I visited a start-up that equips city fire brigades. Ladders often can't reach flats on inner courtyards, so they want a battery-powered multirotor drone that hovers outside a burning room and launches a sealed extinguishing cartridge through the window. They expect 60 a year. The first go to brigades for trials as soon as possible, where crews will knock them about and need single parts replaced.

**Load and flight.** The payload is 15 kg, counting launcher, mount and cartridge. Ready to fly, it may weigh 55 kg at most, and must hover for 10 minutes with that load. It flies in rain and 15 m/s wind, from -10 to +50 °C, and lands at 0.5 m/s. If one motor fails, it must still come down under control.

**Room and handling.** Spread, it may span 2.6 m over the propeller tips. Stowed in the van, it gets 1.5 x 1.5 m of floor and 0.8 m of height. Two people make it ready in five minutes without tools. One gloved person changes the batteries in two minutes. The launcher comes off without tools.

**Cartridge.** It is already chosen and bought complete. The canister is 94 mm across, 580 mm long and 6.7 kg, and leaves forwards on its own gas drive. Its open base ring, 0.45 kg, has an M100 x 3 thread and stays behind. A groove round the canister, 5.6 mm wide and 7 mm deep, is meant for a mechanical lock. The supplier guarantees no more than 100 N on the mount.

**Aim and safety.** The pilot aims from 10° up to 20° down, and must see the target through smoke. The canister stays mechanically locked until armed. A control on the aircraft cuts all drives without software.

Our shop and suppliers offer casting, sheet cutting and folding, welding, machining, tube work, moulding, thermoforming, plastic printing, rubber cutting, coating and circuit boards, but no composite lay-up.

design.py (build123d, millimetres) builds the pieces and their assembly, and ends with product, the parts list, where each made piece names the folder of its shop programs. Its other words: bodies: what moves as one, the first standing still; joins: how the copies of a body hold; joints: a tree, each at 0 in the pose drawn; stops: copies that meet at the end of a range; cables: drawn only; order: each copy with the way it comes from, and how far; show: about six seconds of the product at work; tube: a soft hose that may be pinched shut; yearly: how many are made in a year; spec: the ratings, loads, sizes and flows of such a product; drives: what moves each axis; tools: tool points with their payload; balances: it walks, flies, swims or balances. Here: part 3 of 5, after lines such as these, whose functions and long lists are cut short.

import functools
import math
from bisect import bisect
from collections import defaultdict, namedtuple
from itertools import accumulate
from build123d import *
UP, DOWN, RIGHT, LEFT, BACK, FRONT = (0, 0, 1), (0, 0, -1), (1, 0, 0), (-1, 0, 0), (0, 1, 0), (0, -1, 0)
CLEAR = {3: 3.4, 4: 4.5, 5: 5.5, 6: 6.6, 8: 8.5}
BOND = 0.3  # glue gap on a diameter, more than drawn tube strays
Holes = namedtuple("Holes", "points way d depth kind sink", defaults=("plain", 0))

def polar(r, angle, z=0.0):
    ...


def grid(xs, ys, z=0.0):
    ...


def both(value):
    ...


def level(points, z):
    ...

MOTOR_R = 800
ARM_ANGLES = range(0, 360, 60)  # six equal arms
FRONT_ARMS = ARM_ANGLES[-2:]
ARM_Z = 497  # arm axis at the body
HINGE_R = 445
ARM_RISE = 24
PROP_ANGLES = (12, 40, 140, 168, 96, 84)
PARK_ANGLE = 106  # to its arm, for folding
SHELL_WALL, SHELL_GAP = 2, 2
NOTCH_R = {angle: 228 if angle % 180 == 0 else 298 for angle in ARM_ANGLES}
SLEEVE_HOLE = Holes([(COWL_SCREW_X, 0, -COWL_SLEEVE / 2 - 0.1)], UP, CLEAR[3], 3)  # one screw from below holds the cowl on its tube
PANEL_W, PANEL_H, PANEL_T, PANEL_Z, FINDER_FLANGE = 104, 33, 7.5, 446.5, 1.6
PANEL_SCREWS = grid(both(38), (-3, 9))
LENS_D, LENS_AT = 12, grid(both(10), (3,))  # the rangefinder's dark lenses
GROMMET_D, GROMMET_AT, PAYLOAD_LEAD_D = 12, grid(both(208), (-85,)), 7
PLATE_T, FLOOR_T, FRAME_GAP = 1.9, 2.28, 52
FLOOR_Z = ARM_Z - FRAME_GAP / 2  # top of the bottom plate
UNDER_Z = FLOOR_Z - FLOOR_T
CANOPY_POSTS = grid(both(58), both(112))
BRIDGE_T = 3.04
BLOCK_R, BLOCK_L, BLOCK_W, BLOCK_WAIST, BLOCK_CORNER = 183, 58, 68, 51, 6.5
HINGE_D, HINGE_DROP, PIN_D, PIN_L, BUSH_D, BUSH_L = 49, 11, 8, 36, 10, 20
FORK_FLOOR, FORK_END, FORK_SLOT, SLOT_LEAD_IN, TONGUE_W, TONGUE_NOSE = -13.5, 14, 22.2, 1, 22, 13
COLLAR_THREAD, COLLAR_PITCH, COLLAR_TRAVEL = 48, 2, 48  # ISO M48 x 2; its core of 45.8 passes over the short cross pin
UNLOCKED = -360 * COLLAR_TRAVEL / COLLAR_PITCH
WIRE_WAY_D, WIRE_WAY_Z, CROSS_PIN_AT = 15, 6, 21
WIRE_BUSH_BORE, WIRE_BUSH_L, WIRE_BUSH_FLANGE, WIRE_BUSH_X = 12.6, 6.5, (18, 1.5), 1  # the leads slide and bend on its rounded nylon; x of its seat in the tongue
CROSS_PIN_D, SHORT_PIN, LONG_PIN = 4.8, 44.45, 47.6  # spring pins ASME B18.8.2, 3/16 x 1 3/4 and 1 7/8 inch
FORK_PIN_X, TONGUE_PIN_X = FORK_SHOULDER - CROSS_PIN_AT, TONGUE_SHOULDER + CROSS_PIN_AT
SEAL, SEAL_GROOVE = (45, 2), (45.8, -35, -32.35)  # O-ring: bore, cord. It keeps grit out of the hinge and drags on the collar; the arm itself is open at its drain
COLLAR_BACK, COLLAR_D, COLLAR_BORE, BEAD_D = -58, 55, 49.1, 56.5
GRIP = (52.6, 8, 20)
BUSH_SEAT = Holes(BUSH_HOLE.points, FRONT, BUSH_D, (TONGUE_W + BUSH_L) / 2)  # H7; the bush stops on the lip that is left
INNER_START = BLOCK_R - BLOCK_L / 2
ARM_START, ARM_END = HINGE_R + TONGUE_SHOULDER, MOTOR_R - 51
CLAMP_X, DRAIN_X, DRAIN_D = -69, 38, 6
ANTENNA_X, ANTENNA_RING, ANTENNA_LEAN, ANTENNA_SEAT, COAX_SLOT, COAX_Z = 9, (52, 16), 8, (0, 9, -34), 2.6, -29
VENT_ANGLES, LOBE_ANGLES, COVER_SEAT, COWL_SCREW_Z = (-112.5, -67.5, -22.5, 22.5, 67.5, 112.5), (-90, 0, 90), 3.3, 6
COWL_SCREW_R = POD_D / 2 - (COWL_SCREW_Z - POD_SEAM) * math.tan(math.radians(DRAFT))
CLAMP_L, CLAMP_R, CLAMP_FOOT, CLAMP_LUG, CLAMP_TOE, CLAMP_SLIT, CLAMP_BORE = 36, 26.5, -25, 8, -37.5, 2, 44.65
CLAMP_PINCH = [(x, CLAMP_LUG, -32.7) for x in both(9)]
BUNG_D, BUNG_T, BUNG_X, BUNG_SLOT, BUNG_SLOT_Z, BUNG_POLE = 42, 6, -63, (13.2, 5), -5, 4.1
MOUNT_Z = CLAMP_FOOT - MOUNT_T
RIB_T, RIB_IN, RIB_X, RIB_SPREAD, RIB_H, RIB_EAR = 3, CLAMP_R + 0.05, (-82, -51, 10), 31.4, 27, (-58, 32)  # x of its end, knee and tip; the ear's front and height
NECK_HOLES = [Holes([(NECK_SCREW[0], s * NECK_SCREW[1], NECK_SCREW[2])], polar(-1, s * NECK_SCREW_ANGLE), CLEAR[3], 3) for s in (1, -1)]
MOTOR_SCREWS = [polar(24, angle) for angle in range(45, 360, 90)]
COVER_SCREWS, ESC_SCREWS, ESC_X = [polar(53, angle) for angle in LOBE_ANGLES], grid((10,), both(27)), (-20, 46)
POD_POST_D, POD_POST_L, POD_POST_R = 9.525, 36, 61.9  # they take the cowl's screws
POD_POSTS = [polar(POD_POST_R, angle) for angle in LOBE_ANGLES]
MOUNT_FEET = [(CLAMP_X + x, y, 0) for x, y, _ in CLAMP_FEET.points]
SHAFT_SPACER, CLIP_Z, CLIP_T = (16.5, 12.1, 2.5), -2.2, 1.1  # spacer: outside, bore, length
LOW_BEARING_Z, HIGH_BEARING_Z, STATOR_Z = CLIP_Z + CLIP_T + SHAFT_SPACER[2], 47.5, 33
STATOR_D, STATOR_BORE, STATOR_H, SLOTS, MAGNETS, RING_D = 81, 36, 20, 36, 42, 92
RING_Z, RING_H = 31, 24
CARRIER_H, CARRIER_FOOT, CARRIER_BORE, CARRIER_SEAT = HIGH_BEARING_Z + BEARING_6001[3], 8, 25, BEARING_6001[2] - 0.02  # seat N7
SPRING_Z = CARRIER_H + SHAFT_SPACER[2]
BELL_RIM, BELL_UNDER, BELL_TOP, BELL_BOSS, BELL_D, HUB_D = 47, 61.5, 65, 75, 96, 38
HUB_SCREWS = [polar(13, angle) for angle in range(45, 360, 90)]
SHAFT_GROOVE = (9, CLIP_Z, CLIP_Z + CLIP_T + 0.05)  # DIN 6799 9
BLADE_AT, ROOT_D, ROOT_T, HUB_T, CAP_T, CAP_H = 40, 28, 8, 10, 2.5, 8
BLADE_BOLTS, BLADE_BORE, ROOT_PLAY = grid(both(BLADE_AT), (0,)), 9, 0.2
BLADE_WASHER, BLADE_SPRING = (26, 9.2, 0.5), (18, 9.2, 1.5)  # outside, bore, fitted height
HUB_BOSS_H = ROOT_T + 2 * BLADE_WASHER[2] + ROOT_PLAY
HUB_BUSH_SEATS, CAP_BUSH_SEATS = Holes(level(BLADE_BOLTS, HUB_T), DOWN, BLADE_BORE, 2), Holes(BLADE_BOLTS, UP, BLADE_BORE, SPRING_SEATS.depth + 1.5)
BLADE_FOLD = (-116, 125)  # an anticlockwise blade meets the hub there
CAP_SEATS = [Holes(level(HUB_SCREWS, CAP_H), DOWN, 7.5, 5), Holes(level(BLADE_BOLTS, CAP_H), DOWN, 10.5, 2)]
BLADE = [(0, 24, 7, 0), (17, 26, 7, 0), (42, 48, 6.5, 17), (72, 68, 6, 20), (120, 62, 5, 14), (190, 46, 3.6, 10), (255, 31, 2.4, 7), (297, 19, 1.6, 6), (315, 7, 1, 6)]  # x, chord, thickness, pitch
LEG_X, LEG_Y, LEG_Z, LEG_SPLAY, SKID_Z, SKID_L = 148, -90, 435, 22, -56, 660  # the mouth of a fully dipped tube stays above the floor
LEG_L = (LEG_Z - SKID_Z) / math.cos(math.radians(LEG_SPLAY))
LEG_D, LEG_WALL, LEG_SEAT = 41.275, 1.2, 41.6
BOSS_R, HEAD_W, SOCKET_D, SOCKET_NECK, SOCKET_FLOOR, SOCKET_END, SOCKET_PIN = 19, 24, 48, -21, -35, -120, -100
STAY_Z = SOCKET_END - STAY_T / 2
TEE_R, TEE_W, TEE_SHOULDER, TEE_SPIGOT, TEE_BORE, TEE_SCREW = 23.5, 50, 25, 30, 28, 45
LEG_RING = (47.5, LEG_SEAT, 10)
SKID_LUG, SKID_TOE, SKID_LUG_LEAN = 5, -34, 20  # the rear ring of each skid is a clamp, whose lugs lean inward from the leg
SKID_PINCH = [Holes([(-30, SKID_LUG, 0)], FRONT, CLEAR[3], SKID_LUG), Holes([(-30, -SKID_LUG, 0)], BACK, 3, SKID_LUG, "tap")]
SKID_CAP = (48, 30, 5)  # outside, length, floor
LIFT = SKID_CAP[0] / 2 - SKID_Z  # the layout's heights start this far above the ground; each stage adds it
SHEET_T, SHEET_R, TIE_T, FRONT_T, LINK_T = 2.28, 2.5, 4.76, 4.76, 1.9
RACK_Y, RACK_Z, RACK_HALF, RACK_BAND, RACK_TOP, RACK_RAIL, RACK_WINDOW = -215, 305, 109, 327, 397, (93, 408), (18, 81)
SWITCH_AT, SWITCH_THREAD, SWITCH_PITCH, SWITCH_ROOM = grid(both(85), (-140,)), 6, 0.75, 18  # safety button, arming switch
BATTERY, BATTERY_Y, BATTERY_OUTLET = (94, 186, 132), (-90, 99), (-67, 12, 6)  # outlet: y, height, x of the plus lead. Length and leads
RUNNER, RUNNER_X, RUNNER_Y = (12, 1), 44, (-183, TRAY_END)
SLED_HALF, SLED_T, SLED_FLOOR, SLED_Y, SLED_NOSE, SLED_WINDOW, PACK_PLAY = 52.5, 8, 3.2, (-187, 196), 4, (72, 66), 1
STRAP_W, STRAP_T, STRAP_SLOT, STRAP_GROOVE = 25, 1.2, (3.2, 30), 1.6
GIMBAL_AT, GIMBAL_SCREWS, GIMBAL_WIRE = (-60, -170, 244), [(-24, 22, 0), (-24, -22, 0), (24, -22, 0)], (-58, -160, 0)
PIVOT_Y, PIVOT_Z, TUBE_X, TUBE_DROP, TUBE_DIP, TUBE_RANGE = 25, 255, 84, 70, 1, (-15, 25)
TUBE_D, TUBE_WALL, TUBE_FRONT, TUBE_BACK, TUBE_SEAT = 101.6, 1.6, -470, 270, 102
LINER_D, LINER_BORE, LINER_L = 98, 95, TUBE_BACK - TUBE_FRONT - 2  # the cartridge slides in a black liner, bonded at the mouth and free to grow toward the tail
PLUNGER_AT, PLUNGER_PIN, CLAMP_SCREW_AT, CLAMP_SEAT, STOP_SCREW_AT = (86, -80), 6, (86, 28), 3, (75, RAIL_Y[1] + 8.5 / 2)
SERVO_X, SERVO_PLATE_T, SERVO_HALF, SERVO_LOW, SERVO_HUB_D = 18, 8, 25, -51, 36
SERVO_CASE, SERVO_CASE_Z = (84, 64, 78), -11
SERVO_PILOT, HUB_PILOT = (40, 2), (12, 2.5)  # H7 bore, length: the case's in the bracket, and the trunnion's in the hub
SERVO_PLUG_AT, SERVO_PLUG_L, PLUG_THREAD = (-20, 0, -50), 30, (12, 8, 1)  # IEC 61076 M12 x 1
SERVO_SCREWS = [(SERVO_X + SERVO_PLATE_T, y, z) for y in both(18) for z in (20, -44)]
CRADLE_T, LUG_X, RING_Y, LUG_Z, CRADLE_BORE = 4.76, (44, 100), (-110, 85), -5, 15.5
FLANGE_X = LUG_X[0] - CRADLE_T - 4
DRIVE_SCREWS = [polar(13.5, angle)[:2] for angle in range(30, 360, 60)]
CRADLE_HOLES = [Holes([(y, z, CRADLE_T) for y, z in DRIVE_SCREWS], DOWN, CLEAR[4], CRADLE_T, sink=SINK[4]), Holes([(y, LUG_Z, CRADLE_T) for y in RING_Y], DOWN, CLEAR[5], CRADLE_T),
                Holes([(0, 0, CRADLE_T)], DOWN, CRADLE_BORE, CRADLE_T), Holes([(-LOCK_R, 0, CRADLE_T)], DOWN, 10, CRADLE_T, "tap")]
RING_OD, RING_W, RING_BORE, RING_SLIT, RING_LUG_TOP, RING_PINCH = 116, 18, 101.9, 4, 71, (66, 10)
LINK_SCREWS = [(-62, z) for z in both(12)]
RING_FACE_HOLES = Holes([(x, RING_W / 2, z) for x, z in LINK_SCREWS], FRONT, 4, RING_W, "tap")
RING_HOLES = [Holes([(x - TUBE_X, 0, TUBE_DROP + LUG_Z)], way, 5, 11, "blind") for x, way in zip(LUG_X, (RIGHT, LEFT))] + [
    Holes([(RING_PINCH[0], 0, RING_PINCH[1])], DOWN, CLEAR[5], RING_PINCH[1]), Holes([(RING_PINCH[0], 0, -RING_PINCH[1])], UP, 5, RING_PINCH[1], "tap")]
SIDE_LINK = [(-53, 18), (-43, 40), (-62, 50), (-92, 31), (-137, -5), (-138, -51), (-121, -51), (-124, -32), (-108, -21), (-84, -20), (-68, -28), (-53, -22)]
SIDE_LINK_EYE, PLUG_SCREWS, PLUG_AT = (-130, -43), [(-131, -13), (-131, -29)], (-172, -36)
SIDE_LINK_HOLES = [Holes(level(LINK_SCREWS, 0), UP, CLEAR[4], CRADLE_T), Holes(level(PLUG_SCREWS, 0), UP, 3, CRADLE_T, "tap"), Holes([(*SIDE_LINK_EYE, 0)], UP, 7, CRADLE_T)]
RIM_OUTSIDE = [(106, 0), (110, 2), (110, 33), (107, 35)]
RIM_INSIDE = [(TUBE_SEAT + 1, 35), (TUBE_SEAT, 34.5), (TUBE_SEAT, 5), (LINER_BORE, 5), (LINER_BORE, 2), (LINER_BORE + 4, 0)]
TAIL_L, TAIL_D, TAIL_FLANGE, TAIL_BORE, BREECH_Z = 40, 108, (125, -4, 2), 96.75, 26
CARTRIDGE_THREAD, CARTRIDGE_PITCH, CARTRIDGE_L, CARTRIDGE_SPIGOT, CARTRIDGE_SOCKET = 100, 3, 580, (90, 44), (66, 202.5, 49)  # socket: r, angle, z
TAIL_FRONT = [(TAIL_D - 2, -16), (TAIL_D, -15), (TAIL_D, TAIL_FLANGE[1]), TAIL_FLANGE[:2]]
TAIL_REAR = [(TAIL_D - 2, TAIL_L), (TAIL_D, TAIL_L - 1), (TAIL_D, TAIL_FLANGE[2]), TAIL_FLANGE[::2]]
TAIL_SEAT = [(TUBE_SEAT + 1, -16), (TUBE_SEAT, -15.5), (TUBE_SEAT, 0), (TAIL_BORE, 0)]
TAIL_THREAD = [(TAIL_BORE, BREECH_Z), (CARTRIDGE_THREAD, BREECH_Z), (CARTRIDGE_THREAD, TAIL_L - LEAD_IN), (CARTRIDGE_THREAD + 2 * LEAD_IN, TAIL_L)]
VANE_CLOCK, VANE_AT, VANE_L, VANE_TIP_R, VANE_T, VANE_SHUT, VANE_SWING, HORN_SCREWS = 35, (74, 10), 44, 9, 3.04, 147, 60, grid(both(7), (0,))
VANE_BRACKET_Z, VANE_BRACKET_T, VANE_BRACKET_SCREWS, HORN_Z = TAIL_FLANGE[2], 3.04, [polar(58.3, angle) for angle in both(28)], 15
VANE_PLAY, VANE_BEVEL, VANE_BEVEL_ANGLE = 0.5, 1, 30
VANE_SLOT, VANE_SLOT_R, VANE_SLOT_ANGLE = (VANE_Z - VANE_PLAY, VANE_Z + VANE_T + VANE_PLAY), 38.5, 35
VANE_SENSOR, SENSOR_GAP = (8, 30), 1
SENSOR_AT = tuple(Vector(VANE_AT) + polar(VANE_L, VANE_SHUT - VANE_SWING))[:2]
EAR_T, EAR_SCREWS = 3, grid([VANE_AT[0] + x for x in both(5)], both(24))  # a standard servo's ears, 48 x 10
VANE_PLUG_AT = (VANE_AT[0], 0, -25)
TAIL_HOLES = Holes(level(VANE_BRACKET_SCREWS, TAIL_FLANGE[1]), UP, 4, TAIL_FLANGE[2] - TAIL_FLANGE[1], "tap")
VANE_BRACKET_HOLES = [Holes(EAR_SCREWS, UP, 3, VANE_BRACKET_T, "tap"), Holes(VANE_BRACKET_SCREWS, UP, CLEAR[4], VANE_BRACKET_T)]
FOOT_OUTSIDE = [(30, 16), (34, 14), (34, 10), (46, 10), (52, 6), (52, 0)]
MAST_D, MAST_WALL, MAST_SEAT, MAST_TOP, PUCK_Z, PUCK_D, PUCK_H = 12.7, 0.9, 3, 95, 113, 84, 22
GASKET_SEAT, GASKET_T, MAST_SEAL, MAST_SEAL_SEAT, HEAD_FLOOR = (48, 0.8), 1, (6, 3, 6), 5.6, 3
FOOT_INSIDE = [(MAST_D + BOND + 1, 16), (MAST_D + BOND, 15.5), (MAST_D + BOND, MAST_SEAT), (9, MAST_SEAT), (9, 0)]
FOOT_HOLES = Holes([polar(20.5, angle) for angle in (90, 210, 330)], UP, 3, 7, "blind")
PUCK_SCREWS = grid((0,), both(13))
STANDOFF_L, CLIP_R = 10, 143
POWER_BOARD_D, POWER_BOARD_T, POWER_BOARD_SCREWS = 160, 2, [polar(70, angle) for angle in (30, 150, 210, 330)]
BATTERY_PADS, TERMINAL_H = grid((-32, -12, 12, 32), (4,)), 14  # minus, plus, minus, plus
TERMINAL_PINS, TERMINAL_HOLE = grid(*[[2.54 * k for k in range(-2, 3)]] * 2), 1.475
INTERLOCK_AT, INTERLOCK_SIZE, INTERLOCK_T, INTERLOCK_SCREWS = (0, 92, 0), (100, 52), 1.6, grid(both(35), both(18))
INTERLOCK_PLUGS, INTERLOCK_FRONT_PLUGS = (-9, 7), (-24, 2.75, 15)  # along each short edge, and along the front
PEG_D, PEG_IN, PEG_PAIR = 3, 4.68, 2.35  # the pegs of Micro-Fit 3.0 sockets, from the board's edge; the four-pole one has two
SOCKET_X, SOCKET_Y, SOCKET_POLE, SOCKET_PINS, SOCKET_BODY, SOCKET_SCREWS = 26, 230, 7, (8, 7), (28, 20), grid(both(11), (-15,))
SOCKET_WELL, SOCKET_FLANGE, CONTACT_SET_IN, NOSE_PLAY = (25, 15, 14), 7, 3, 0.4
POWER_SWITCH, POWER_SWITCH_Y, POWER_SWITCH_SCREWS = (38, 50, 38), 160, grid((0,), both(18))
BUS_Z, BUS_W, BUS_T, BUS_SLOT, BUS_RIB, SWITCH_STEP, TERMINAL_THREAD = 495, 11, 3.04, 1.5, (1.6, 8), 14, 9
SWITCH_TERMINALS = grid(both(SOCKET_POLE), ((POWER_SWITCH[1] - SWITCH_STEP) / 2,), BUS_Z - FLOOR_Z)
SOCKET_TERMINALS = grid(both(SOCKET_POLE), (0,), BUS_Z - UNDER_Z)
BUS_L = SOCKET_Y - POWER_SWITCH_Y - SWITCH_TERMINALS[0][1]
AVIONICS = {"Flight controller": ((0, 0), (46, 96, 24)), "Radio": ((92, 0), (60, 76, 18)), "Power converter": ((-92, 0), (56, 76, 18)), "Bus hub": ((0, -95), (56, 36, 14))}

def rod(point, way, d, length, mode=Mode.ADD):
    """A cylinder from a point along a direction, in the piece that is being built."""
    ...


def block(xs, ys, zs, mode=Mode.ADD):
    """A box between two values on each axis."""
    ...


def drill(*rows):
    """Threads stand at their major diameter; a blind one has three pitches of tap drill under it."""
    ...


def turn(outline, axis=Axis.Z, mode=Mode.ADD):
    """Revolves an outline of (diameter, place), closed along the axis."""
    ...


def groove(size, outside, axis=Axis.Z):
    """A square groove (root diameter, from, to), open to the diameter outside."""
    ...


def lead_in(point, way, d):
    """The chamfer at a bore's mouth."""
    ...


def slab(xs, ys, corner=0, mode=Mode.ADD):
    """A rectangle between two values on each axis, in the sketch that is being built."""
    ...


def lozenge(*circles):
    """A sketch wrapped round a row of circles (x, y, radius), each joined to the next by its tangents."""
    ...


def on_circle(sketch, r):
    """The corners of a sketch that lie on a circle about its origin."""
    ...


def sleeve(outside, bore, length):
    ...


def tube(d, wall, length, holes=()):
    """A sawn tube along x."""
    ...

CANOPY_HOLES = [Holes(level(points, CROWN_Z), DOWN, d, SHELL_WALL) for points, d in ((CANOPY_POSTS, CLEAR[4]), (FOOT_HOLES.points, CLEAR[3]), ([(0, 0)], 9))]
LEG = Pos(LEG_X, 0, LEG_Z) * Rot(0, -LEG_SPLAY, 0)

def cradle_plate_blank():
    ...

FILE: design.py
def make_cradle_plate():
    with BuildPart() as part:
        add(cradle_plate_blank())
        drill(*CRADLE_HOLES)
    return part.part


def make_clamp_ring():
    with BuildPart() as part:
        with BuildSketch(Plane.XZ) as face:
            Circle(RING_OD / 2)
            with Locations((LUG_X[0] - TUBE_X, 0)):
                Rectangle(LUG_X[1] - LUG_X[0], RING_LUG_TOP, align=Align.MIN)
            Rectangle(RING_PINCH[0] + 7, 2 * RING_PINCH[1], align=(Align.MIN, Align.CENTER))
            Rectangle(6 - LINK_SCREWS[0][0], 38, align=(Align.MAX, Align.CENTER))
            fillet(on_circle(face, RING_OD / 2), 3.3)
            Circle(RING_BORE / 2, mode=Mode.SUBTRACT)
            Rectangle(RING_OD, RING_SLIT, align=(Align.MIN, Align.CENTER), mode=Mode.SUBTRACT)
        extrude(amount=RING_W / 2, both=True)
        lead_in((0, RING_W / 2, 0), FRONT, RING_BORE)
        drill(RING_FACE_HOLES, *RING_HOLES)
    return part.part


def side_link_blank():
    with BuildPart() as part:
        with BuildSketch() as face:
            Polygon(*SIDE_LINK, align=None)
            fillet(face.vertices(), 6)
        extrude(amount=CRADLE_T, dir=UP)
    return part.part


def make_side_link():
    with BuildPart() as part:
        add(side_link_blank())
        drill(*SIDE_LINK_HOLES)
    return part.part


def make_guide_tube():
    return tube(TUBE_D, TUBE_WALL, TUBE_BACK - TUBE_FRONT)


def make_tube_liner():
    return tube(LINER_D, (LINER_D - LINER_BORE) / 2, LINER_L)


def make_mouth_rim():
    with BuildPart() as part:
        turn(RIM_OUTSIDE)
        turn(RIM_INSIDE, mode=Mode.SUBTRACT)
    return part.part


def make_tail_cap():
    with BuildPart() as part:
        turn(TAIL_FRONT + TAIL_REAR[::-1])
        turn(TAIL_SEAT + TAIL_THREAD, mode=Mode.SUBTRACT)
        with Locations(Rot(0, 0, VANE_SLOT_ANGLE)):
            block((VANE_SLOT_R, TAIL_D), both(TAIL_D), VANE_SLOT, Mode.SUBTRACT)
        drill(TAIL_HOLES)
    return part.part


def vane_bracket_blank():
    with BuildPart() as part:
        with BuildSketch() as face:
            Polygon((42, -34), (89, -34), (89, 63), (66, 63), (42, 34), align=None)
            Circle(TAIL_D / 2 + 0.3, mode=Mode.SUBTRACT)
            fillet(face.vertices().filter_by(lambda v: v.X > TAIL_D / 2 + 5), 5)
            with Locations(SENSOR_AT):
                Circle(CLEAR[VANE_SENSOR[0]] / 2, mode=Mode.SUBTRACT)
            with Locations((VANE_AT[0], 0)):
                Rectangle(20.6, 40.6, mode=Mode.SUBTRACT)
        extrude(amount=VANE_BRACKET_T)
    return part.part


def make_vane_bracket():
    with BuildPart() as part:
        add(vane_bracket_blank())
        drill(*VANE_BRACKET_HOLES)
    return part.part


def vane_plan():
    with BuildSketch() as plan:
        add(lozenge((0, 0, 12), (VANE_L, 0, VANE_TIP_R)))
        with Locations(*HORN_SCREWS):
            Circle(CLEAR[3] / 2, mode=Mode.SUBTRACT)
    return plan.sketch


def make_safety_vane():
    with BuildPart() as part:
        extrude(vane_plan(), amount=VANE_T, dir=UP)
        for k in (0, -1):
            face = part.faces().sort_by(Axis.Z)[k]
            chamfer(face.outer_wire().edges(), VANE_BEVEL / math.tan(math.radians(VANE_BEVEL_ANGLE)), VANE_BEVEL, reference=face)
    return part.part


# ================================================================ Mast and boards


def make_mast_bridge():
    """Under the crown, it leads a knock on the mast into the canopy's posts."""
    with BuildPart() as part:
        with BuildSketch():
            Circle(FOOT_OUTSIDE[-1][0] / 2)
            for x, y, _ in CANOPY_POSTS:
                add(lozenge((0, 0, 11), (x, y, 6)))
            for row in CANOPY_HOLES:
                with Locations(*level(row.points, 0)):
                    Circle(row.d / 2, mode=Mode.SUBTRACT)
        extrude(amount=BRIDGE_T)
    return part.part


def make_mast_foot():
    with BuildPart() as part:
        turn(FOOT_OUTSIDE)
        turn(FOOT_INSIDE, mode=Mode.SUBTRACT)
        drill(Holes([(0, 0, 0)], UP, *GASKET_SEAT), FOOT_HOLES)
    return part.part


def make_mast_gasket():
    with BuildPart() as part:
        add(sleeve(GASKET_SEAT[0] - 0.5, FOOT_INSIDE[-1][0], GASKET_T))
        drill(Holes(FOOT_HOLES.points, UP, CLEAR[3], GASKET_T))
    return part.part


def make_mast():
    return tube(MAST_D, MAST_WALL, MAST_TOP - MAST_SEAT)


def make_mast_head():
    height = PUCK_Z - MAST_TOP
    with BuildPart() as part:
        with BuildSketch(Plane.XZ):
            Polygon((-6.5, 0), (6.5, 0), (12, height - 2), (-12, height - 2), align=None)
            Polygon((-3, HEAD_FLOOR), (3, HEAD_FLOOR), (7.5, height - 2), (-7.5, height - 2), align=None, mode=Mode.SUBTRACT)
        extrude(amount=6.5, both=True)
        rod((0, 0, height), DOWN, 36, 2.5)
        rod((0, 0, 0), DOWN, MAST_D - 2 * MAST_WALL - BOND, 14)
        drill(Holes([(0, 0, height)], DOWN, 4, height + 14), Holes([(0, 0, height)], DOWN, MAST_SEAL_SEAT, height - HEAD_FLOOR + MAST_SEAL[2]), Holes(level(PUCK_SCREWS, height), DOWN, CLEAR[3], 2.5))
    return part.part


def make_bus_bar():
    """33 mm2 of copper; the slot at the socket's end takes up the play of both units."""
    with BuildPart() as part:
        with BuildSketch():
            slab(both(BUS_W / 2), (-BUS_L - BUS_W / 2 - 0.5, BUS_W / 2 + BUS_SLOT), 3)
            SlotCenterToCenter(BUS_SLOT, CLEAR[5], rotation=90, mode=Mode.SUBTRACT)
            with Locations((0, -BUS_L)):
                Circle(CLEAR[5] / 2, mode=Mode.SUBTRACT)
        extrude(amount=BUS_T)
    return part.part


def make_power_board():
    with BuildPart() as part:
        with BuildSketch():
            Circle(POWER_BOARD_D / 2)
            with Locations(*POWER_BOARD_SCREWS):
                Circle(1.6, mode=Mode.SUBTRACT)
            with Locations(*BATTERY_PADS), Locations(*TERMINAL_PINS):
                Circle(TERMINAL_HOLE / 2, mode=Mode.SUBTRACT)
        extrude(amount=POWER_BOARD_T)
    return part.part


def make_interlock_board():
    x, y = (size / 2 - PEG_IN for size in INTERLOCK_SIZE)
    near, far = INTERLOCK_PLUGS
    with BuildPart() as part:
        with BuildSketch():
            Rectangle(*INTERLOCK_SIZE)
            with Locations(*INTERLOCK_SCREWS):
                Circle(1.6, mode=Mode.SUBTRACT)
            with Locations(*grid((-x,), (near, far - PEG_PAIR, far + PEG_PAIR)), (INTERLOCK_FRONT_PLUGS[0], -y)):
                Circle(PEG_D / 2, mode=Mode.SUBTRACT)
        extrude(amount=INTERLOCK_T)
    return part.part


# ================================================================ Bought pieces

STANDARDS = {"Cap screw": "ISO4762", "Button screw": "ISO7380", "Bright screw": "ISO7380", "Countersunk screw": "ISO10642", "Tapping screw": "TAPPING", "Lock nut": "ISO10511"}
CAP_HEADS = {3: (5.5, 2.5), 4: (7, 3), 5: (8.5, 4), 6: (10, 5)}  # across, key
BUTTON_HEADS = {3: (5.7, 1.65, 2), 4: (7.6, 2.2, 2.5), 5: (9.5, 2.75, 3), 8: (14, 4.4, 5)}  # across, high, key
NUTS = {4: (7, 3.2, 5), 5: (8, 4.7, 6.2), 8: (13, 6.8, 9.2)}  # across flats, hexagon, high
THUMB_SCREW_L = 12


def screw(head, d, length, key):
    """A screw from its head's outline; the shank points to -z."""
    with BuildPart() as part:
        turn([(0.78 * d, -length), (d, 0.12 * d - length), *head])
        with BuildSketch(Plane.XY.offset(head[-1][1])):
            RegularPolygon(key / 2, 6, major_radius=False)
        extrude(amount=-0.4 * d, mode=Mode.SUBTRACT)
    return part.part


def make_cap_screw(d, length):
    across, key = CAP_HEADS[d]
    return screw([(d, 0), (across, 0), (across, 0.9 * d), (0.9 * across, d)], d, length, key)


def make_button_screw(d, length):
    across, high, key = BUTTON_HEADS[d]
    return screw([(d, 0), (across, 0), (across, 0.15 * high), (0.85 * across, 0.55 * high), (1.3 * key, high)], d, length, key)


def make_countersunk_screw(d, length):
    return screw([(d, -0.62 * d), (2.24 * d, 0)], d, length, BUTTON_HEADS[d][2])


def make_tapping_screw(d, length):
    with BuildPart() as part:
        turn([(0.6, -length), (d, 0.8 * d - length), (d, 0), (5.5, 0), (5.5, 1.4), (3.6, 2.4)])
        block(both(1.4), both(0.3), (1.1, 2.4), Mode.SUBTRACT)
        block(both(0.3), both(1.4), (1.1, 2.4), Mode.SUBTRACT)
    return part.part


def make_lock_nut(d):
    flats, hexagon, high = NUTS[d]
    with BuildPart() as part:
        with BuildSketch():
            RegularPolygon(flats / 2, 6, major_radius=False)
        extrude(amount=hexagon)
        turn([(0.94 * flats, hexagon), (0.8 * flats, high)])
        drill(Holes([(0, 0, 0)], UP, d, high))
    return part.part


def make_washer(outside, thickness):
    return sleeve(outside, 8.4, thickness)


def make_pin(d, length):
    with BuildPart() as part:
        turn([(0.8 * d, 0), (d, 0.1 * d), (d, length - 0.1 * d), (0.8 * d, length)])
    return part.part


def make_spring_pin(length):
    with BuildPart() as part:
        turn([(CROSS_PIN_D - 0.8, 0), (CROSS_PIN_D, 0.8), (CROSS_PIN_D, length - 0.8), (CROSS_PIN_D - 0.8, length)])
        drill(Holes([(0, 0, 0)], UP, CROSS_PIN_D - 2, length))
    return part.part


def make_thumb_screw():
    with BuildPart() as part:
        turn([(4, -THUMB_SCREW_L), (5, 0.6 - THUMB_SCREW_L), (5, 0), (10, 0), (10, 6.5), (20, 6.5), (20, 11.5)])
    return part.part


def make_hinge_bush():
    return sleeve(BUSH_D, PIN_D + 0.04, BUSH_L)


def make_wire_bush():
    flange, thick = WIRE_BUSH_FLANGE
    with BuildPart() as part:
        turn([(flange, -thick), (flange, 0), (WIRE_WAY_D, 0), (WIRE_WAY_D, WIRE_BUSH_L - 0.3), (WIRE_WAY_D - 0.6, WIRE_BUSH_L)])
        drill(Holes([(0, 0, -thick)], UP, WIRE_BUSH_BORE, WIRE_BUSH_L + thick))
        fillet(part.edges().filter_by(GeomType.CIRCLE).group_by(SortBy.RADIUS)[0], 0.8)
    return part.part


def make_inner_ring(size):
    return sleeve(size[1], size[0], size[3])


def make_outer_ring(size):
    with BuildPart() as part:
        rod((0, 0, 0), UP, size[2], size[3])
        if size[4:]:
            rod((0, 0, 0), UP, *size[4:])
        drill(Holes([(0, 0, 0)], UP, size[1] + 0.1, size[3]), Holes([(0, 0, 0)], UP, size[2] - 4, 0.3), Holes([(0, 0, size[3])], DOWN, size[2] - 4, 0.3))
    return part.part


def make_e_clip():
    with BuildPart() as part:
        add(sleeve(18.5, SHAFT_GROOVE[0], CLIP_T))
        block((0, 20), both(3.8), (0, CLIP_T), Mode.SUBTRACT)
    return part.part


def make_collar_seal():
    with BuildPart() as part:
        Torus(sum(SEAL) / 2, SEAL[1] / 2)
    return part.part


def make_wave_spring():
    return sleeve(17.5, 13, BELL_UNDER - SPRING_Z)


def make_stator():
    with BuildPart() as part:
        with BuildSketch():
            Circle(STATOR_D / 2)
            Circle(STATOR_BORE / 2, mode=Mode.SUBTRACT)
            with PolarLocations(STATOR_D / 2, SLOTS, 180 / SLOTS):
                Rectangle(3, 2, mode=Mode.SUBTRACT)
        extrude(amount=STATOR_H)
        with BuildSketch(Plane.XY.offset(-4)):
            with PolarLocations(33, SLOTS):
                Rectangle(10, 4.4)
        extrude(amount=STATOR_H + 8)
    return part.part


def make_magnet_ring():
    with BuildPart() as part:
        with BuildSketch():
            Circle(RING_D / 2)
            Circle(RING_D / 2 - 2.4, mode=Mode.SUBTRACT)
            with PolarLocations(STATOR_D / 2 + 2, MAGNETS):
                Rectangle(3, 5)
        extrude(amount=RING_H)
    return part.part


def make_speed_controller():
    with BuildPart() as part:
        with BuildSketch():
            with Locations((sum(ESC_X) / 2, 0)):
                RectangleRounded(ESC_X[1] - ESC_X[0], 44, 2)
        extrude(amount=-14)
        with BuildSketch():
            with Locations((ESC_SCREWS[0][0], 0)):
                SlotOverall(64, 10, rotation=90)
        extrude(amount=-2)
        drill(Holes(ESC_SCREWS, DOWN, CLEAR[3], 2))
    return part.part


def blade_section(x, chord, thick, pitch):
    """An aerofoil across the blade; the leading edge keeps its height, toward +y."""
    camber, lift = (0.04 * chord, 2) if pitch else (0, 0)
    c, s = math.cos(math.radians(pitch)), math.sin(math.radians(pitch))
    at = lambda t, h: Vector(x, 0.45 * chord - t * chord * c - h * s, ROOT_T / 2 + lift - t * chord * s + h * c)
    return Wire([Edge.make_bezier(at(0, 0), at(0.15, 1.3 * camber + side * 0.85 * thick), at(0.6, 1.3 * camber + side * 0.4 * thick), at(1, 0)) for side in (1, -1)])


@functools.cache
def make_left_blade():
    with BuildPart() as part:
        rod((0, 0, 0), UP, ROOT_D, ROOT_T)
        add(Solid.make_loft([blade_section(*row) for row in BLADE[1:]]))
        add(Solid.make_loft([blade_section(*row) for row in BLADE[:2]]))
        drill(Holes([(0, 0, 0)], UP, BLADE_BORE, ROOT_T))
    return part.part


def make_right_blade():
    with BuildPart() as part:
        add(mirror(make_left_blade(), Plane.XZ, mode=Mode.PRIVATE))
    return part.part


def make_antenna():
    with BuildPart() as part:
        turn([(6, 7), (6, 0), (12, 0), (12, -8), (10, -10), (9, -58), (6, -60)])
    return part.part


def make_skid_cap():
    outside, length, floor = SKID_CAP
    with BuildPart() as part:
        rod((0, 0, -floor), UP, outside, length)
        fillet(part.edges().sort_by(Axis.Z)[0], 4)
        drill(Holes([(0, 0, 0)], UP, LEG_D, length))
    return part.part


def make_grommet(hole, wall):
    with BuildPart() as part:
        turn([(hole + 4, -2.2), (hole + 4, -0.2), (hole, -0.2), (hole, wall + 0.2), (hole + 1.6, wall + 0.2), (hole - 1, wall + 1.8)])
        drill(Holes([(0, 0, -3)], UP, hole - 4, wall + 7))
    return part.part


def make_cable_clip():
    """Holds an arm's leads above the bottom plate; x along the leads."""
    height = FRAME_GAP / 2 + 7
    with BuildPart() as part:
        block(both(7), both(7), (0, 1.5))
        block(both(2), both(1.5), (0, height - 5.5))
        with BuildSketch(Plane.YZ):
            with Locations((0, height)):
                SlotOverall(26, 13.5)
                SlotOverall(23, 10.5, mode=Mode.SUBTRACT)
        extrude(amount=3, both=True)
    return part.part


def make_cable_tie(d, lead, lead_d):
    """Round a post of diameter d and a lead beside it; the origin on the post's axis."""
    with BuildPart() as part:
        with BuildSketch():
            add(lozenge((0, 0, d / 2 + 1), (*lead, lead_d / 2 + 1.1)))
            add(lozenge((0, 0, d / 2), (*lead, lead_d / 2 + 0.1)), mode=Mode.SUBTRACT)
        extrude(amount=3.6)
    return part.part


def make_relief_tie():
    """Round a payload lead, behind its grommet."""
    return sleeve(PAYLOAD_LEAD_D + 2.4, PAYLOAD_LEAD_D, 3.6)


def make_standoff():
    with BuildPart() as part:
        with BuildSketch():
            RegularPolygon(2.75, 6, major_radius=False)
            Circle(1.5, mode=Mode.SUBTRACT)
        extrude(amount=STANDOFF_L)
    return part.part


def make_module(name):
    """An avionics box with a socket in each end; the controller has its throttle outputs in its sides, and the radio carries its fan."""
    width, length, height = AVIONICS[name][1]
    with BuildPart() as part:
        with BuildSketch():
            RectangleRounded(width, length, 4)
        extrude(amount=height)
        chamfer(part.edges().group_by(Axis.Z)[-1], 1.5)
        for side in (1, -1):
            block(both(width / 2 - 8), (side * length / 2, side * (length / 2 - 1)), (4, 10), Mode.SUBTRACT)
            if name == "Flight controller":
                block((side * width / 2, side * (width / 2 - 1)), both(14), (4, 10), Mode.SUBTRACT)
        if name == "Radio":
            block(both(20), both(20), (height, height + 8))
            groove((14, height + 2, height + 8), 37)
    return part.part


def make_rangefinder():
    with BuildPart() as part:
        with BuildSketch():
            with Locations((0, LENS_AT[0][1])):
                RectangleRounded(86, 20, 3)
        extrude(amount=-FINDER_FLANGE)
        block(both(24), (-7, 13), (-24, 0))
        for point in LENS_AT:
            rod(point, UP, LENS_D - 0.6, SHELL_WALL + PANEL_T - 1)
        drill(Holes(PANEL_SCREWS, DOWN, CLEAR[3], FINDER_FLANGE))
    return part.part


def make_satellite_receiver():
    with BuildPart() as part:
        with BuildSketch(Plane.XZ):
            with BuildLine():
                RadiusArc((PUCK_D / 2 - 6, 0), (PUCK_D / 2, 6), -6)
                Bezier((PUCK_D / 2, 6), (PUCK_D / 2, 15), (24, PUCK_H), (0, PUCK_H))
                Polyline((0, PUCK_H), (0, 0), (PUCK_D / 2 - 6, 0))
            make_face()
        revolve(axis=Axis.Z)
        drill(Holes(PUCK_SCREWS, UP, 3, 7))
    return part.part


def make_safety_button():
    with BuildPart() as part:
        turn([(9.5, -16), (9.5, -SHEET_T), (SWITCH_THREAD, -SHEET_T), (SWITCH_THREAD, 5), (4, 5), (4, 10)])
    return part.part


def make_arming_switch():
    with BuildPart() as part:
        turn([(SWITCH_THREAD, -SHEET_T), (SWITCH_THREAD, 5), (2.7, 5), (3.3, 14)])
        block(both(6.5), both(4), (-16, -SHEET_T))
    return part.part


def make_thin_nut(d, flats, height):
    with BuildPart() as part:
        with BuildSketch():
            RegularPolygon(flats / 2, 6, major_radius=False)
            Circle(d / 2, mode=Mode.SUBTRACT)
        extrude(amount=height)
    return part.part


def make_battery():
    width, length, height = BATTERY
    with BuildPart() as part:
        Box(width, length, height, align=(Align.CENTER, Align.CENTER, Align.MIN))
        fillet(part.edges().filter_by(Axis.Z), 6)
        block(both(13), (BATTERY_OUTLET[0] - 18, BATTERY_OUTLET[0]), (height, height + BATTERY_OUTLET[1]))
    return part.part


def make_battery_strap():
    width, _, height = BATTERY
    under = STRAP_GROOVE - SLED_FLOOR
    with BuildPart() as part:
        block(both(width / 2 + STRAP_T), both(STRAP_W / 2), (under - STRAP_T, height + STRAP_T))
        block(both(width / 2), both(STRAP_W), (under, height), Mode.SUBTRACT)
    return part.part


def make_runner():
    with BuildPart() as part:
        block(both(RUNNER[0] / 2), RUNNER_Y, (0, RUNNER[1]))
    return part.part

def make_battery_socket():
    """Its terminals stand above the plate; the plug's latch hooks over the lip at its rear."""
    width, length, depth = SOCKET_WELL
    top = BUS_Z - UNDER_Z
    with BuildPart() as part:
        block(both(17), (-19, 12), (-SOCKET_FLANGE, 0))
        block(both(7), (12, 13), (-SOCKET_FLANGE, -4))
        with BuildSketch():
            RectangleRounded(*SOCKET_BODY, 5)
        extrude(amount=top)
        block(both(BUS_RIB[0] / 2), both(SOCKET_BODY[1] / 2), (top, top + BUS_RIB[1]))
        with BuildSketch(Plane.XY.offset(-SOCKET_FLANGE)):
            RectangleRounded(width, length, 4)
        extrude(amount=depth, mode=Mode.SUBTRACT)
        for x, d in zip(both(SOCKET_POLE), SOCKET_PINS):
            rod((x, 0, depth - SOCKET_FLANGE), DOWN, d, depth - CONTACT_SET_IN)
        drill(Holes(SOCKET_SCREWS, DOWN, 3, 6), Holes(SOCKET_TERMINALS, DOWN, 5, TERMINAL_THREAD))
    return part.part


def make_battery_plug():
    width, length, height = (size - NOSE_PLAY for size in SOCKET_WELL)
    with BuildPart() as part:
        block(both(15), both(11), (-22, -SOCKET_FLANGE))
        with BuildSketch(Plane.XY.offset(-SOCKET_FLANGE)):
            RectangleRounded(width, length, 4)
        extrude(amount=height)
        for x, d in zip(both(SOCKET_POLE), SOCKET_PINS):
            mouth = [(x, 0, height - SOCKET_FLANGE)]
            drill(Holes(mouth, DOWN, d, height - 1), Holes(mouth, DOWN, d + NOSE_PLAY, CONTACT_SET_IN))
        with BuildSketch(Plane.YZ):
            Polygon((11, -22), (14.7, -22), (14.7, -1.5), (13.4, -1.5), (12.4, -3.6), (12.4, -4), (13.2, -4), (13.2, -19), (11, -19), align=None)
        extrude(amount=5, both=True)
    return part.part


def make_power_switch():
    """Two screw terminals on the step at its rear, two leads with lugs from its front, signal sockets in its top."""
    width, length, height = POWER_SWITCH
    with BuildPart() as part:
        with BuildSketch():
            RectangleRounded(width, length, 2)
        extrude(amount=height)
        chamfer(part.edges().group_by(Axis.Z)[-1], 1)
        step = (length / 2 - SWITCH_STEP, length / 2)
        block(both(width), step, (BUS_Z - FLOOR_Z, height), Mode.SUBTRACT)
        block(both(BUS_RIB[0] / 2), step, [BUS_Z - FLOOR_Z + z for z in (0, BUS_RIB[1])])
        drill(Holes(POWER_SWITCH_SCREWS, UP, 3, 6), Holes(SWITCH_TERMINALS, DOWN, 5, TERMINAL_THREAD))
    return part.part


def make_gimbal_base():
    top = RACK_Z - GIMBAL_AT[2]
    with BuildPart() as part:
        with BuildSketch(Plane.XY.offset(top)):
            RectangleRounded(60, 56, 6)
        extrude(amount=-4)
        for point in grid(both(16), both(14), top - 4):
            rod(point, DOWN, 10, 5)
        turn([(10, 38), (10, 44), (42, 44), (42, 49), (56, 50), (56, top - 9)])
        drill(Holes(level(GIMBAL_SCREWS, top), DOWN, 3, 4))
    return part.part


def make_gimbal_pan():
    with BuildPart() as part:
        turn([(38, 37), (42, 39), (42, 43.9)])
        with BuildSketch(Plane.YZ) as arm:
            Polygon((0, 43), (0, 37), (39, 37), (39, 0), (47, 0), (47, 43), align=None)
            fillet(arm.vertices().group_by(Axis.X)[-1].sort_by(Axis.Y)[-1], 12)
        extrude(amount=10, both=True)
        rod((0, 37, 0), BACK, 34, 11)
        rod((0, 37, 0), FRONT, 8, 5)
        drill(Holes([(0, 0, 44)], DOWN, 10.1, 6.1))
    return part.part


def make_gimbal_roll():
    with BuildPart() as part:
        with BuildSketch() as yoke:
            Rectangle(68, 35, align=(Align.CENTER, Align.MIN))
            fillet(yoke.vertices().group_by(Axis.Y)[-1], 10)
            Rectangle(54, 28, align=(Align.CENTER, Align.MIN), mode=Mode.SUBTRACT)
        extrude(amount=8, both=True)
        rod((0, 28, 0), BACK, 32, 8.9)
        for side in (1, -1):
            rod((side * 27, 0, 0), (side, 0, 0), 30, 7)
            drill(Holes([(side * 27, 0, 0)], (side, 0, 0), 8.1, 5))
        drill(Holes([(0, 37, 0)], FRONT, 8.1, 5.1))
    return part.part


def make_gimbal_camera():
    with BuildPart() as part:
        rod((-26.9, 0, 0), RIGHT, 50, 53.8)
        fillet(part.edges().filter_by(GeomType.CIRCLE), 8)
        block(both(30), (-30, -21), both(30), Mode.SUBTRACT)
        rod((-31, 0, 0), RIGHT, 8, 62)
        drill(Holes([(-9, -21, 0)], BACK, 18, 2), Holes([(11, -21, 0)], BACK, 13, 2))
    return part.part


def make_tilt_servo():
    with BuildPart() as part:
        with BuildSketch(Plane.YZ.offset(SERVO_X)):
            with Locations((0, SERVO_CASE_Z)):
                RectangleRounded(*SERVO_CASE[1:], 8)
        extrude(amount=-SERVO_CASE[0])
        chamfer(part.edges().group_by(Axis.X)[0], 3)
        rod((SERVO_X, 0, 0), RIGHT, SERVO_PILOT[0] - 0.03, SERVO_PILOT[1])
        rod((SERVO_X, 0, 0), RIGHT, SERVO_HUB_D + 0.6, SERVO_PILOT[1], Mode.SUBTRACT)
        drill(Holes([(SERVO_X, y, z) for _, y, z in SERVO_SCREWS], LEFT, 4, 10), Holes([(SERVO_X, 0, 0)], LEFT, 20.1, 12), Holes([SERVO_PLUG_AT], UP, PLUG_THREAD[0], PLUG_THREAD[1] + 1))
    return part.part


def make_tilt_servo_hub():
    with BuildPart() as part:
        turn([(20, SERVO_X - 11.9), (20, SERVO_X + 0.1), (SERVO_HUB_D, SERVO_X + 0.1), (SERVO_HUB_D, FLANGE_X)], Axis.X)
        drill(Holes([(FLANGE_X, y, z) for y, z in DRIVE_SCREWS], LEFT, 4, 10), Holes([(FLANGE_X, 0, 0)], LEFT, HUB_PILOT[0], HUB_PILOT[1] + 0.5))
    return part.part


def make_vane_servo():
    with BuildPart() as part:
        block((VANE_AT[0] - 10, VANE_AT[0] + 10), both(20), (VANE_PLUG_AT[2], 10))
        block((VANE_AT[0] - 9, VANE_AT[0] + 9), both(27.5), (VANE_BRACKET_T, VANE_BRACKET_T + EAR_T))
        drill(Holes(level(EAR_SCREWS, VANE_BRACKET_T), UP, CLEAR[3], EAR_T), Holes([(*VANE_AT, 10)], DOWN, 6.1, 6), Holes([VANE_PLUG_AT], UP, PLUG_THREAD[0], PLUG_THREAD[1] + 1))
    return part.part


def make_vane_servo_horn():
    with BuildPart() as part:
        turn([(6, 4.1), (6, 10.1), (22, 10.1), (22, HORN_Z)])
        drill(Holes(level(HORN_SCREWS, HORN_Z), DOWN, 3, 4.9))
    return part.part


def make_vane_sensor():
    with BuildPart() as part:
        rod((0, 0, 0), DOWN, *VANE_SENSOR)
    return part.part


def make_servo_plug():
    d, length, _ = PLUG_THREAD
    with BuildPart() as part:
        turn([(d - 1, -length), (d, 0.5 - length), (d, 0), (15, 0), (15, 12), (13, 12), (13, 24), (9, SERVO_PLUG_L)])
    return part.part


def make_index_plunger(parked=0):
    """parked: how far pin and knob are drawn back."""
    pin = [(PLUNGER_PIN - 1, parked - 12), (PLUNGER_PIN, parked - 11.5), (PLUNGER_PIN, -5.5)]
    with BuildPart() as part:
        turn([*dict.fromkeys(pin), (10, -5.5), (10, 0), (14, 0), (14, 14), (8, 14), *((d, z + parked) for d, z in ((8, 18), (20, 22), (20, 28), (14, 30)))])
    return part.part


def make_payload_connector():
    x, z = PLUG_AT
    with BuildPart() as part:
        block((-141, -125), (-35, -7), (-3, 0))
        rod((x, z, -2), RIGHT, 24, -140 - x)
        with BuildSketch(Plane((x + 6, z, -2), z_dir=RIGHT)):
            Circle(16)
            with PolarLocations(16, 8):
                Circle(3)
        extrude(amount=14)
        rod((x + 22, z, -2), BACK, 17, 22)
        drill(Holes(level(PLUG_SCREWS, 0), DOWN, CLEAR[3], 3))
    return part.part


def make_cartridge():
    """The canister of the sealed extinguishing cartridge, by its outside; z from the guide tube's end. The vane finds its groove however far the thread turns."""
    body, (spigot, end) = LINER_BORE - 1, CARTRIDGE_SPIGOT
    with BuildPart() as part:
        turn([(50, end - CARTRIDGE_L), (body, end + 40 - CARTRIDGE_L), (body, BREECH_Z), (spigot, BREECH_Z), (spigot, end - 0.5), (spigot - 30, end - 0.5), (spigot - 40, end - 6)])
        groove((80, VANE_SLOT[0] - 0.8, VANE_SLOT[1] + 0.8), body + 2)
    return part.part


def make_cartridge_base():
    """An open ring, sold on its canister, which it holds by a catch until it is released; it stays in the tail cap. The release's socket is on its rim."""
    reach, angle, z = CARTRIDGE_SOCKET
    with BuildPart() as part:
        turn([(CARTRIDGE_THREAD - 4, BREECH_Z), (CARTRIDGE_THREAD, BREECH_Z + 2), (CARTRIDGE_THREAD, TAIL_L), (112, TAIL_L), (112, 56), (108, 58)])
        rod(polar(reach, angle, z), polar(-1, angle), 12, 16)
        drill(Holes([(0, 0, BREECH_Z)], UP, CARTRIDGE_SPIGOT[0] + 0.1, 58 - BREECH_Z), Holes([polar(64, angle, TAIL_L) for angle in range(0, 360, 45)], UP, 24, 18))
    return part.part


# ================================================================ Where each copy sits, in the order of assembly

PLACES, BODIES = defaultdict(list), defaultdict(list, frame=[])
JOINS, JOINTS, STOPS, DRIVES, CABLES = [], [], [], [], []


def facing(point, way):
    return Plane(point, z_dir=way).location


class Stage:
    """A sub-assembly: its frame in the aircraft, the body that its copies move with, and its steps."""

    def __init__(self, frame=Location(), body="frame"):
        self.frame, self.body, self.steps = Pos(0, 0, LIFT) * frame, body, []

    def point(self, point):
        return [round(v, 3) for v in (self.frame * Pos(point)).position]

    def way(self, way):
        return [round(v, 6) for v in (self.frame * Pos(way)).position - self.frame.position]

    def copy(self, piece, place, body=None):
        PLACES[piece].append(self.frame * place)
        BODIES[body or self.body].append(name := f"{piece}-{len(PLACES[piece])}")
        return name

    def step(self, names, way=UP, travel=60, **words):
        self.steps.append({"put": names, "from": self.way(way), "travel": travel, **words})

    def put(self, piece, place=Location(), way=UP, travel=60, body=None, **joins):
        """One copy, brought in from way; joins: glue=copy, press=copy and so on."""
        self.step([name := self.copy(piece, place, body)], way, travel)
        JOINS.extend([name, other, kind] for kind, others in joins.items() for other in ([others] if isinstance(others, str) else others))
        return name

    def many(self, piece, places, way=UP, travel=60):
        self.step(names := [self.copy(piece, place) for place in places], way, travel)
        return names

    def screws(self, piece, points, way=UP):
        """Screws or nuts whose heads face way."""
        return self.many(piece, [facing(point, way) for point in points], way, float(piece.rpartition("x")[2]) + 2 if "x" in piece else 14)

    def take(self, other, name, way=UP, travel=100, path=None):
        moves = {"path": [self.way(move) for move in path]} if path else {"from": self.way(way), "travel": travel}
        self.steps += [{"group": name, "steps": other.steps}, {"put": ["@" + name], **moves}]

    def joint(self, name, kind, on, at, axis, **words):
        JOINTS.append({"name": name, "type": kind, "on": on, "moves": name, "at": self.point(at), "axis": self.way(axis), **words})


def bearing(stage, name, place, way, travel, turning, housing):
    """Both rings go in together; the inner one turns with another body."""
    outer, inner = stage.copy(f"{name} outer ring", place), stage.copy(f"{name} inner ring", place, turning)
    stage.step([outer, inner], way, travel)
    JOINS.append([outer, housing, "press"])
    return inner


def build_motor(frame, k):
    rotor = f"rotor {k}"
    motor, bell = Stage(frame, f"arm {k}"), Stage(frame, rotor)
    carrier = motor.put("Stator carrier")
    low = bearing(motor, "Motor bearing", Pos(0, 0, LOW_BEARING_Z), DOWN, 15, rotor, carrier)
    bearing(motor, "Motor bearing", Pos(0, 0, HIGH_BEARING_Z), UP, 15, rotor, carrier)  # its inner ring slides under the wave spring
    stator = motor.put("Stator", Pos(0, 0, STATOR_Z), travel=40, glue=carrier)
    cup = bell.put("Motor bell", clock := Rot(0, 0, PROP_ANGLES[k - 1] - ARM_ANGLES[k - 1]))
    shaft = bell.put("Motor shaft", travel=85, press=cup, glue=low)
    magnets = bell.put("Magnet ring", Pos(0, 0, RING_Z), DOWN, 70, glue=cup)
    bell.put("Wave spring", Pos(0, 0, SPRING_Z), DOWN, 70)
    bell.put("Shaft spacer", Pos(0, 0, CARRIER_H), DOWN, 70)
    motor.take(bell, f"bell {k}", UP, 70)
    motor.put("Shaft spacer", Pos(0, 0, CLIP_Z + CLIP_T), DOWN, 12, rotor)
    motor.put("E-clip", Pos(0, 0, CLIP_Z), LEFT, 45, rotor, snap=shaft)
    motor.joint(rotor, "hinge", f"arm {k}", (0, 0, BELL_BOSS), UP)
    DRIVES.append({"joint": rotor, "by": [stator, magnets], "rated": 3.2, "peak": 5.2, "speed": 4830 * 6, "brake": False})
    return motor, frame * clock * Pos(0, 0, BELL_BOSS)


def build_propeller(frame, k):
    rotor, hand = f"rotor {k}", 1 if k % 2 else -1
    prop, root_z, cap_z = Stage(frame, rotor), HUB_T + BLADE_WASHER[2], HUB_T + HUB_BOSS_H
    on_bolts = lambda z: [Pos(p) for p in level(BLADE_BOLTS, z)]
    hub = prop.put("Propeller hub")
    prop.many("Blade bush", on_bolts(HUB_T - HUB_BUSH_SEATS.depth))
    prop.many("Blade washer", on_bolts(HUB_T))
    blades = [prop.put("Left blade" if hand > 0 else "Right blade", Pos(x, 0, root_z) * Rot(0, 0, 180 * (x < 0)), body=f"blade {k}{side}") for side, (x, _, _) in zip("ab", BLADE_BOLTS)]
    washers = prop.many("Blade washer", on_bolts(root_z + ROOT_T))
    prop.many("Blade spring", on_bolts(cap_z - ROOT_PLAY))
    prop.put("Hub cap", Pos(0, 0, cap_z))
    prop.screws("Cap screw M6x25", level(BLADE_BOLTS, cap_z + CAP_H - CAP_SEATS[1].depth))
    prop.screws("Cap screw M4x30", level(HUB_SCREWS, cap_z + CAP_H - CAP_SEATS[0].depth))
    for side, bolt, blade, washer in zip("ab", level(BLADE_BOLTS, root_z), blades, washers):
        prop.joint(name := f"blade {k}{side}", "hinge", rotor, bolt, (0, 0, hand), range=list(BLADE_FOLD), holds_by=[washer, blade])
        STOPS.extend({"joint": name, "at": end, "between": [blade, hub]} for end in BLADE_FOLD)
    return prop.steps


def build_pod(frame, k):
    """The steps that put the motor and its covers on the arm's end."""
    pod, mount = Stage(frame, f"arm {k}"), Stage(frame, f"arm {k}")
    pod.put("Lead bung", Plane.YZ.offset(BUNG_X).location, RIGHT, 15, press=f"Arm tube-{k}")
    pod.put("Motor clamp", Pos(CLAMP_X, 0, 0), RIGHT, 45, clamp=f"Arm tube-{k}")
    pod.screws("Cap screw M4x16", [(CLAMP_X + x, y, z) for x, y, z in CLAMP_PINCH], BACK)
    mount.put("Motor plate", Pos(0, 0, MOUNT_Z))
    mount.many("Pod post", [Rot(0, 0, angle) * Pos(POD_POST_R, 0, CLAMP_FOOT) for angle in LOBE_ANGLES])
    mount.screws("Button screw M3x10", level(POD_POSTS, MOUNT_Z), DOWN)
    pod.take(mount, f"motor plate {k}", DOWN, 60)
    for side in (1, -1):
        pod.screws("Bright screw M4x10", [(CLAMP_X, side * (RIB_IN + RIB_T), 0)], (0, side, 0))
    pod.screws("Cap screw M4x12", level(MOUNT_FEET, MOUNT_Z), DOWN)
    motor, hub = build_motor(frame * Pos(0, 0, CLAMP_FOOT), k)
    pod.take(motor, f"motor {k}", UP, 70)
    pod.screws("Countersunk screw M4x12", level(MOTOR_SCREWS, MOUNT_Z), DOWN)
    pod.put("Speed controller", Pos(0, 0, MOUNT_Z), DOWN, 30)
    pod.screws("Cap screw M3x6", level(ESC_SCREWS, MOUNT_Z - 2), DOWN)
    pod.put("Pod cover", way=DOWN)
    pod.screws("Cap screw M3x8", level(COVER_SCREWS, MOUNT_Z - COVER_SEAT), DOWN)
    for row in NECK_HOLES:
        pod.screws("Button screw M3x8", [tuple(Vector(row.points[0]) - Vector(row.way) * 0.1)], tuple(-Vector(row.way)))
    pod.put("Pod cowl", travel=75)
    for angle in LOBE_ANGLES:
        pod.screws("Button screw M3x8", [polar(COWL_SCREW_R + 0.08, angle, COWL_SCREW_Z)], polar(1, angle))
    return pod.steps, hub


def parked(k):
    """How far a propeller turns to lie across its arm, a little askew so that folded neighbours pass each other."""
    return (ARM_ANGLES[k - 1] + PARK_ANGLE - PROP_ANGLES[k - 1] + 90) % 180 - 90


def antenna_seat(angle):
    return Pos(ARM_START + ANTENNA_X, 0, 0) * Rot(0, 0, 180 * (angle > 270)) * Rot(-ANTENNA_LEAN, 0, 0)


def build_arm(angle, k):
    axis = Rot(0, 0, angle) * Pos(0, 0, ARM_Z)
    hinge, arm, collar = Pos(HINGE_R, 0, 0), f"arm {k}", f"collar {k}"
    whole, outer, lock = Stage(axis), Stage(axis, arm), Stage(axis, collar)
    tongue = outer.put("Hinge tongue", hinge)
    outer.put("Hinge bush", facing((HINGE_R, TONGUE_W / 2 - BUSH_SEAT.depth, -HINGE_DROP), BACK), BACK, 40, press=tongue)
    outer.put("Wire bush", facing((HINGE_R + WIRE_BUSH_X, 0, WIRE_WAY_Z), RIGHT), LEFT, 30, press=tongue)
    if angle in FRONT_ARMS:
        holder = outer.put("Antenna clamp", antenna_seat(angle), RIGHT, clamp=f"Arm tube-{k}")
    outer.put("Arm tube", Pos(ARM_START, 0, 0), RIGHT, 40, glue=tongue)
    outer.put("Short spring pin", facing((HINGE_R + TONGUE_PIN_X, -SHORT_PIN / 2, 0), BACK), BACK, press=tongue)
    fork = whole.put("Hinge fork", hinge)
    whole.put("Wire bush", facing((HINGE_R + FORK_FLOOR - WIRE_BUSH_L, 0, WIRE_WAY_Z), RIGHT), LEFT, 90, press=fork)
    whole.put("Collar seal", facing((HINGE_R + sum(SEAL_GROOVE[1:]) / 2, 0, 0), RIGHT), LEFT, 70)
    inner = whole.put("Inner tube", Pos(INNER_START, 0, 0), LEFT, 40, glue=fork)
    whole.put("Short spring pin", facing((HINGE_R + FORK_PIN_X, -SHORT_PIN / 2, 0), BACK), BACK, press=fork)
    whole.take(outer, f"outer arm {k}", RIGHT, 40)
    whole.put("Hinge pin", facing((HINGE_R, -PIN_L / 2, -HINGE_DROP), BACK), BACK, 50, press=fork)
    sleeve_ = lock.put("Lock collar", hinge)
    lock.put("Grip band", hinge * Pos(GRIP[1], 0, 0), RIGHT, 30, glue=sleeve_)
    whole.take(lock, f"lock {k}", LEFT, 335)
    whole.put("Arm cowl", Pos(NOTCH_R[angle], 0, 0), LEFT, 195)
    whole.screws("Button screw M3x6", [tuple(Vector(NOTCH_R[angle], 0, 0) + SLEEVE_HOLE.points[0])], DOWN)
    whole.put("Root block", Pos(BLOCK_R, 0, 0), LEFT, 65, clamp=inner)
    if angle in FRONT_ARMS:
        mount = Stage(axis * antenna_seat(angle), arm)
        mount.screws("Tapping screw 2.9x13", [(0, -11, -29)], FRONT)
        mount.put("Antenna", Pos(ANTENNA_SEAT), DOWN, 15, glue=holder)
        whole.steps += mount.steps
    steps, hub = build_pod(axis * Pos(MOTOR_R, 0, ARM_RISE), k)
    whole.steps += steps
    whole.joint(collar, "screw", "frame", (HINGE_R + COLLAR_BACK, 0, 0), RIGHT, pitch=COLLAR_PITCH, range=[UNLOCKED, 0], comes_out=True)
    # The collar is tightened with the arm lifted, and holds it only when it is spread; a hand lowers it, and folded it hangs by its weight
    whole.joint(arm, "hinge", "frame", (HINGE_R, 0, -HINGE_DROP), BACK, range=[0, 90], after={collar: UNLOCKED, f"rotor {k}": parked(k)}, holds_by=[sleeve_, tongue])
    STOPS.extend([{"joint": arm, "at": 0, "between": [fork, tongue]}, {"joint": arm, "at": 90, "between": [fork, tongue]}, {"joint": collar, "at": 0, "between": [sleeve_, tongue]}])
    return whole, hub


def leg_frame(side):
    return Pos(0, LEG_Y, 0) * Rot(0, 0, 0 if side > 0 else 180) * LEG


def build_leg(side):
    frame = leg_frame(side)
    leg, foot = Stage(frame), Stage(frame * Pos(0, 0, -LEG_L))
    socket = leg.put("Leg socket")
    leg_tube = leg.put("Leg tube", Pos(0, 0, SOCKET_FLOOR) * Rot(0, 90, 0), DOWN, 95, glue=socket)
    leg.put("Long spring pin", facing((0, -LONG_PIN / 2, SOCKET_PIN), BACK), BACK, press=socket)
    leg.put("Stay clamp", Pos(0, 0, STAY_Z), DOWN, 400, clamp=leg_tube)
    leg.put("Red ring", Pos(0, 0, TEE_SHOULDER - LEG_L), DOWN, 20, glue=leg_tube)
    tee = foot.put("Skid tee", glue=leg_tube)
    front, back = (side * (y - LEG_Y) for y in both(SKID_L / 2))
    skid = foot.put("Skid", Pos(0, front, 0) * Rot(0, 0, 90 * side), (0, side, 0), 280, glue=tee)
    foot.put("Long spring pin", facing((-LONG_PIN / 2, 0, 0), RIGHT), LEFT, press=tee)
    foot.put("Red ring", facing((0, -side * TEE_W / 2, 0), (0, -side, 0)), (0, -side, 0), 230, glue=skid)
    rear = Plane((0, back - side * (SKID_CAP[1] - SKID_CAP[2] + LEG_RING[2] / 2), 0), x_dir=Vector(DOWN).rotate(Axis.Y, -SKID_LUG_LEAN), z_dir=FRONT)
    foot.put("Skid clamp", rear.location, (0, side, 0), 45, clamp=skid)
    foot.screws("Button screw M3x10", [tuple(rear.from_local_coords(SKID_PINCH[0].points[0]))], tuple(rear.y_dir))
    for y, out in ((front, -side), (back, side)):
        foot.put("Skid cap", facing((0, y, 0), (0, -out, 0)), (0, out, 0), 35, glue=skid)
    leg.take(foot, f"foot {side}", DOWN, 40)
    for way in (BACK, FRONT):
        leg.screws("Button screw M4x6", [(0, way[1] * LEG_D / 2, TEE_SCREW - LEG_L)], way)
    return leg


PIVOT = Pos(0, PIVOT_Y, PIVOT_Z)
CRADLE = PIVOT * Rot(TUBE_DIP, 0, 0)
BORE = CRADLE * Pos(TUBE_X, 0, -TUBE_DROP)
TAIL = BORE * Pos(0, TUBE_BACK, 0) * Rot(-90, 0, 0) * Rot(0, 0, -VANE_CLOCK)
SHOT = TUBE_BACK - TUBE_FRONT + 60  # the canister is clear of the mouth
LINK = BORE * Pos(0, RING_Y[0] + RING_W / 2 + CRADLE_T, 0) * Rot(90, 0, 0)
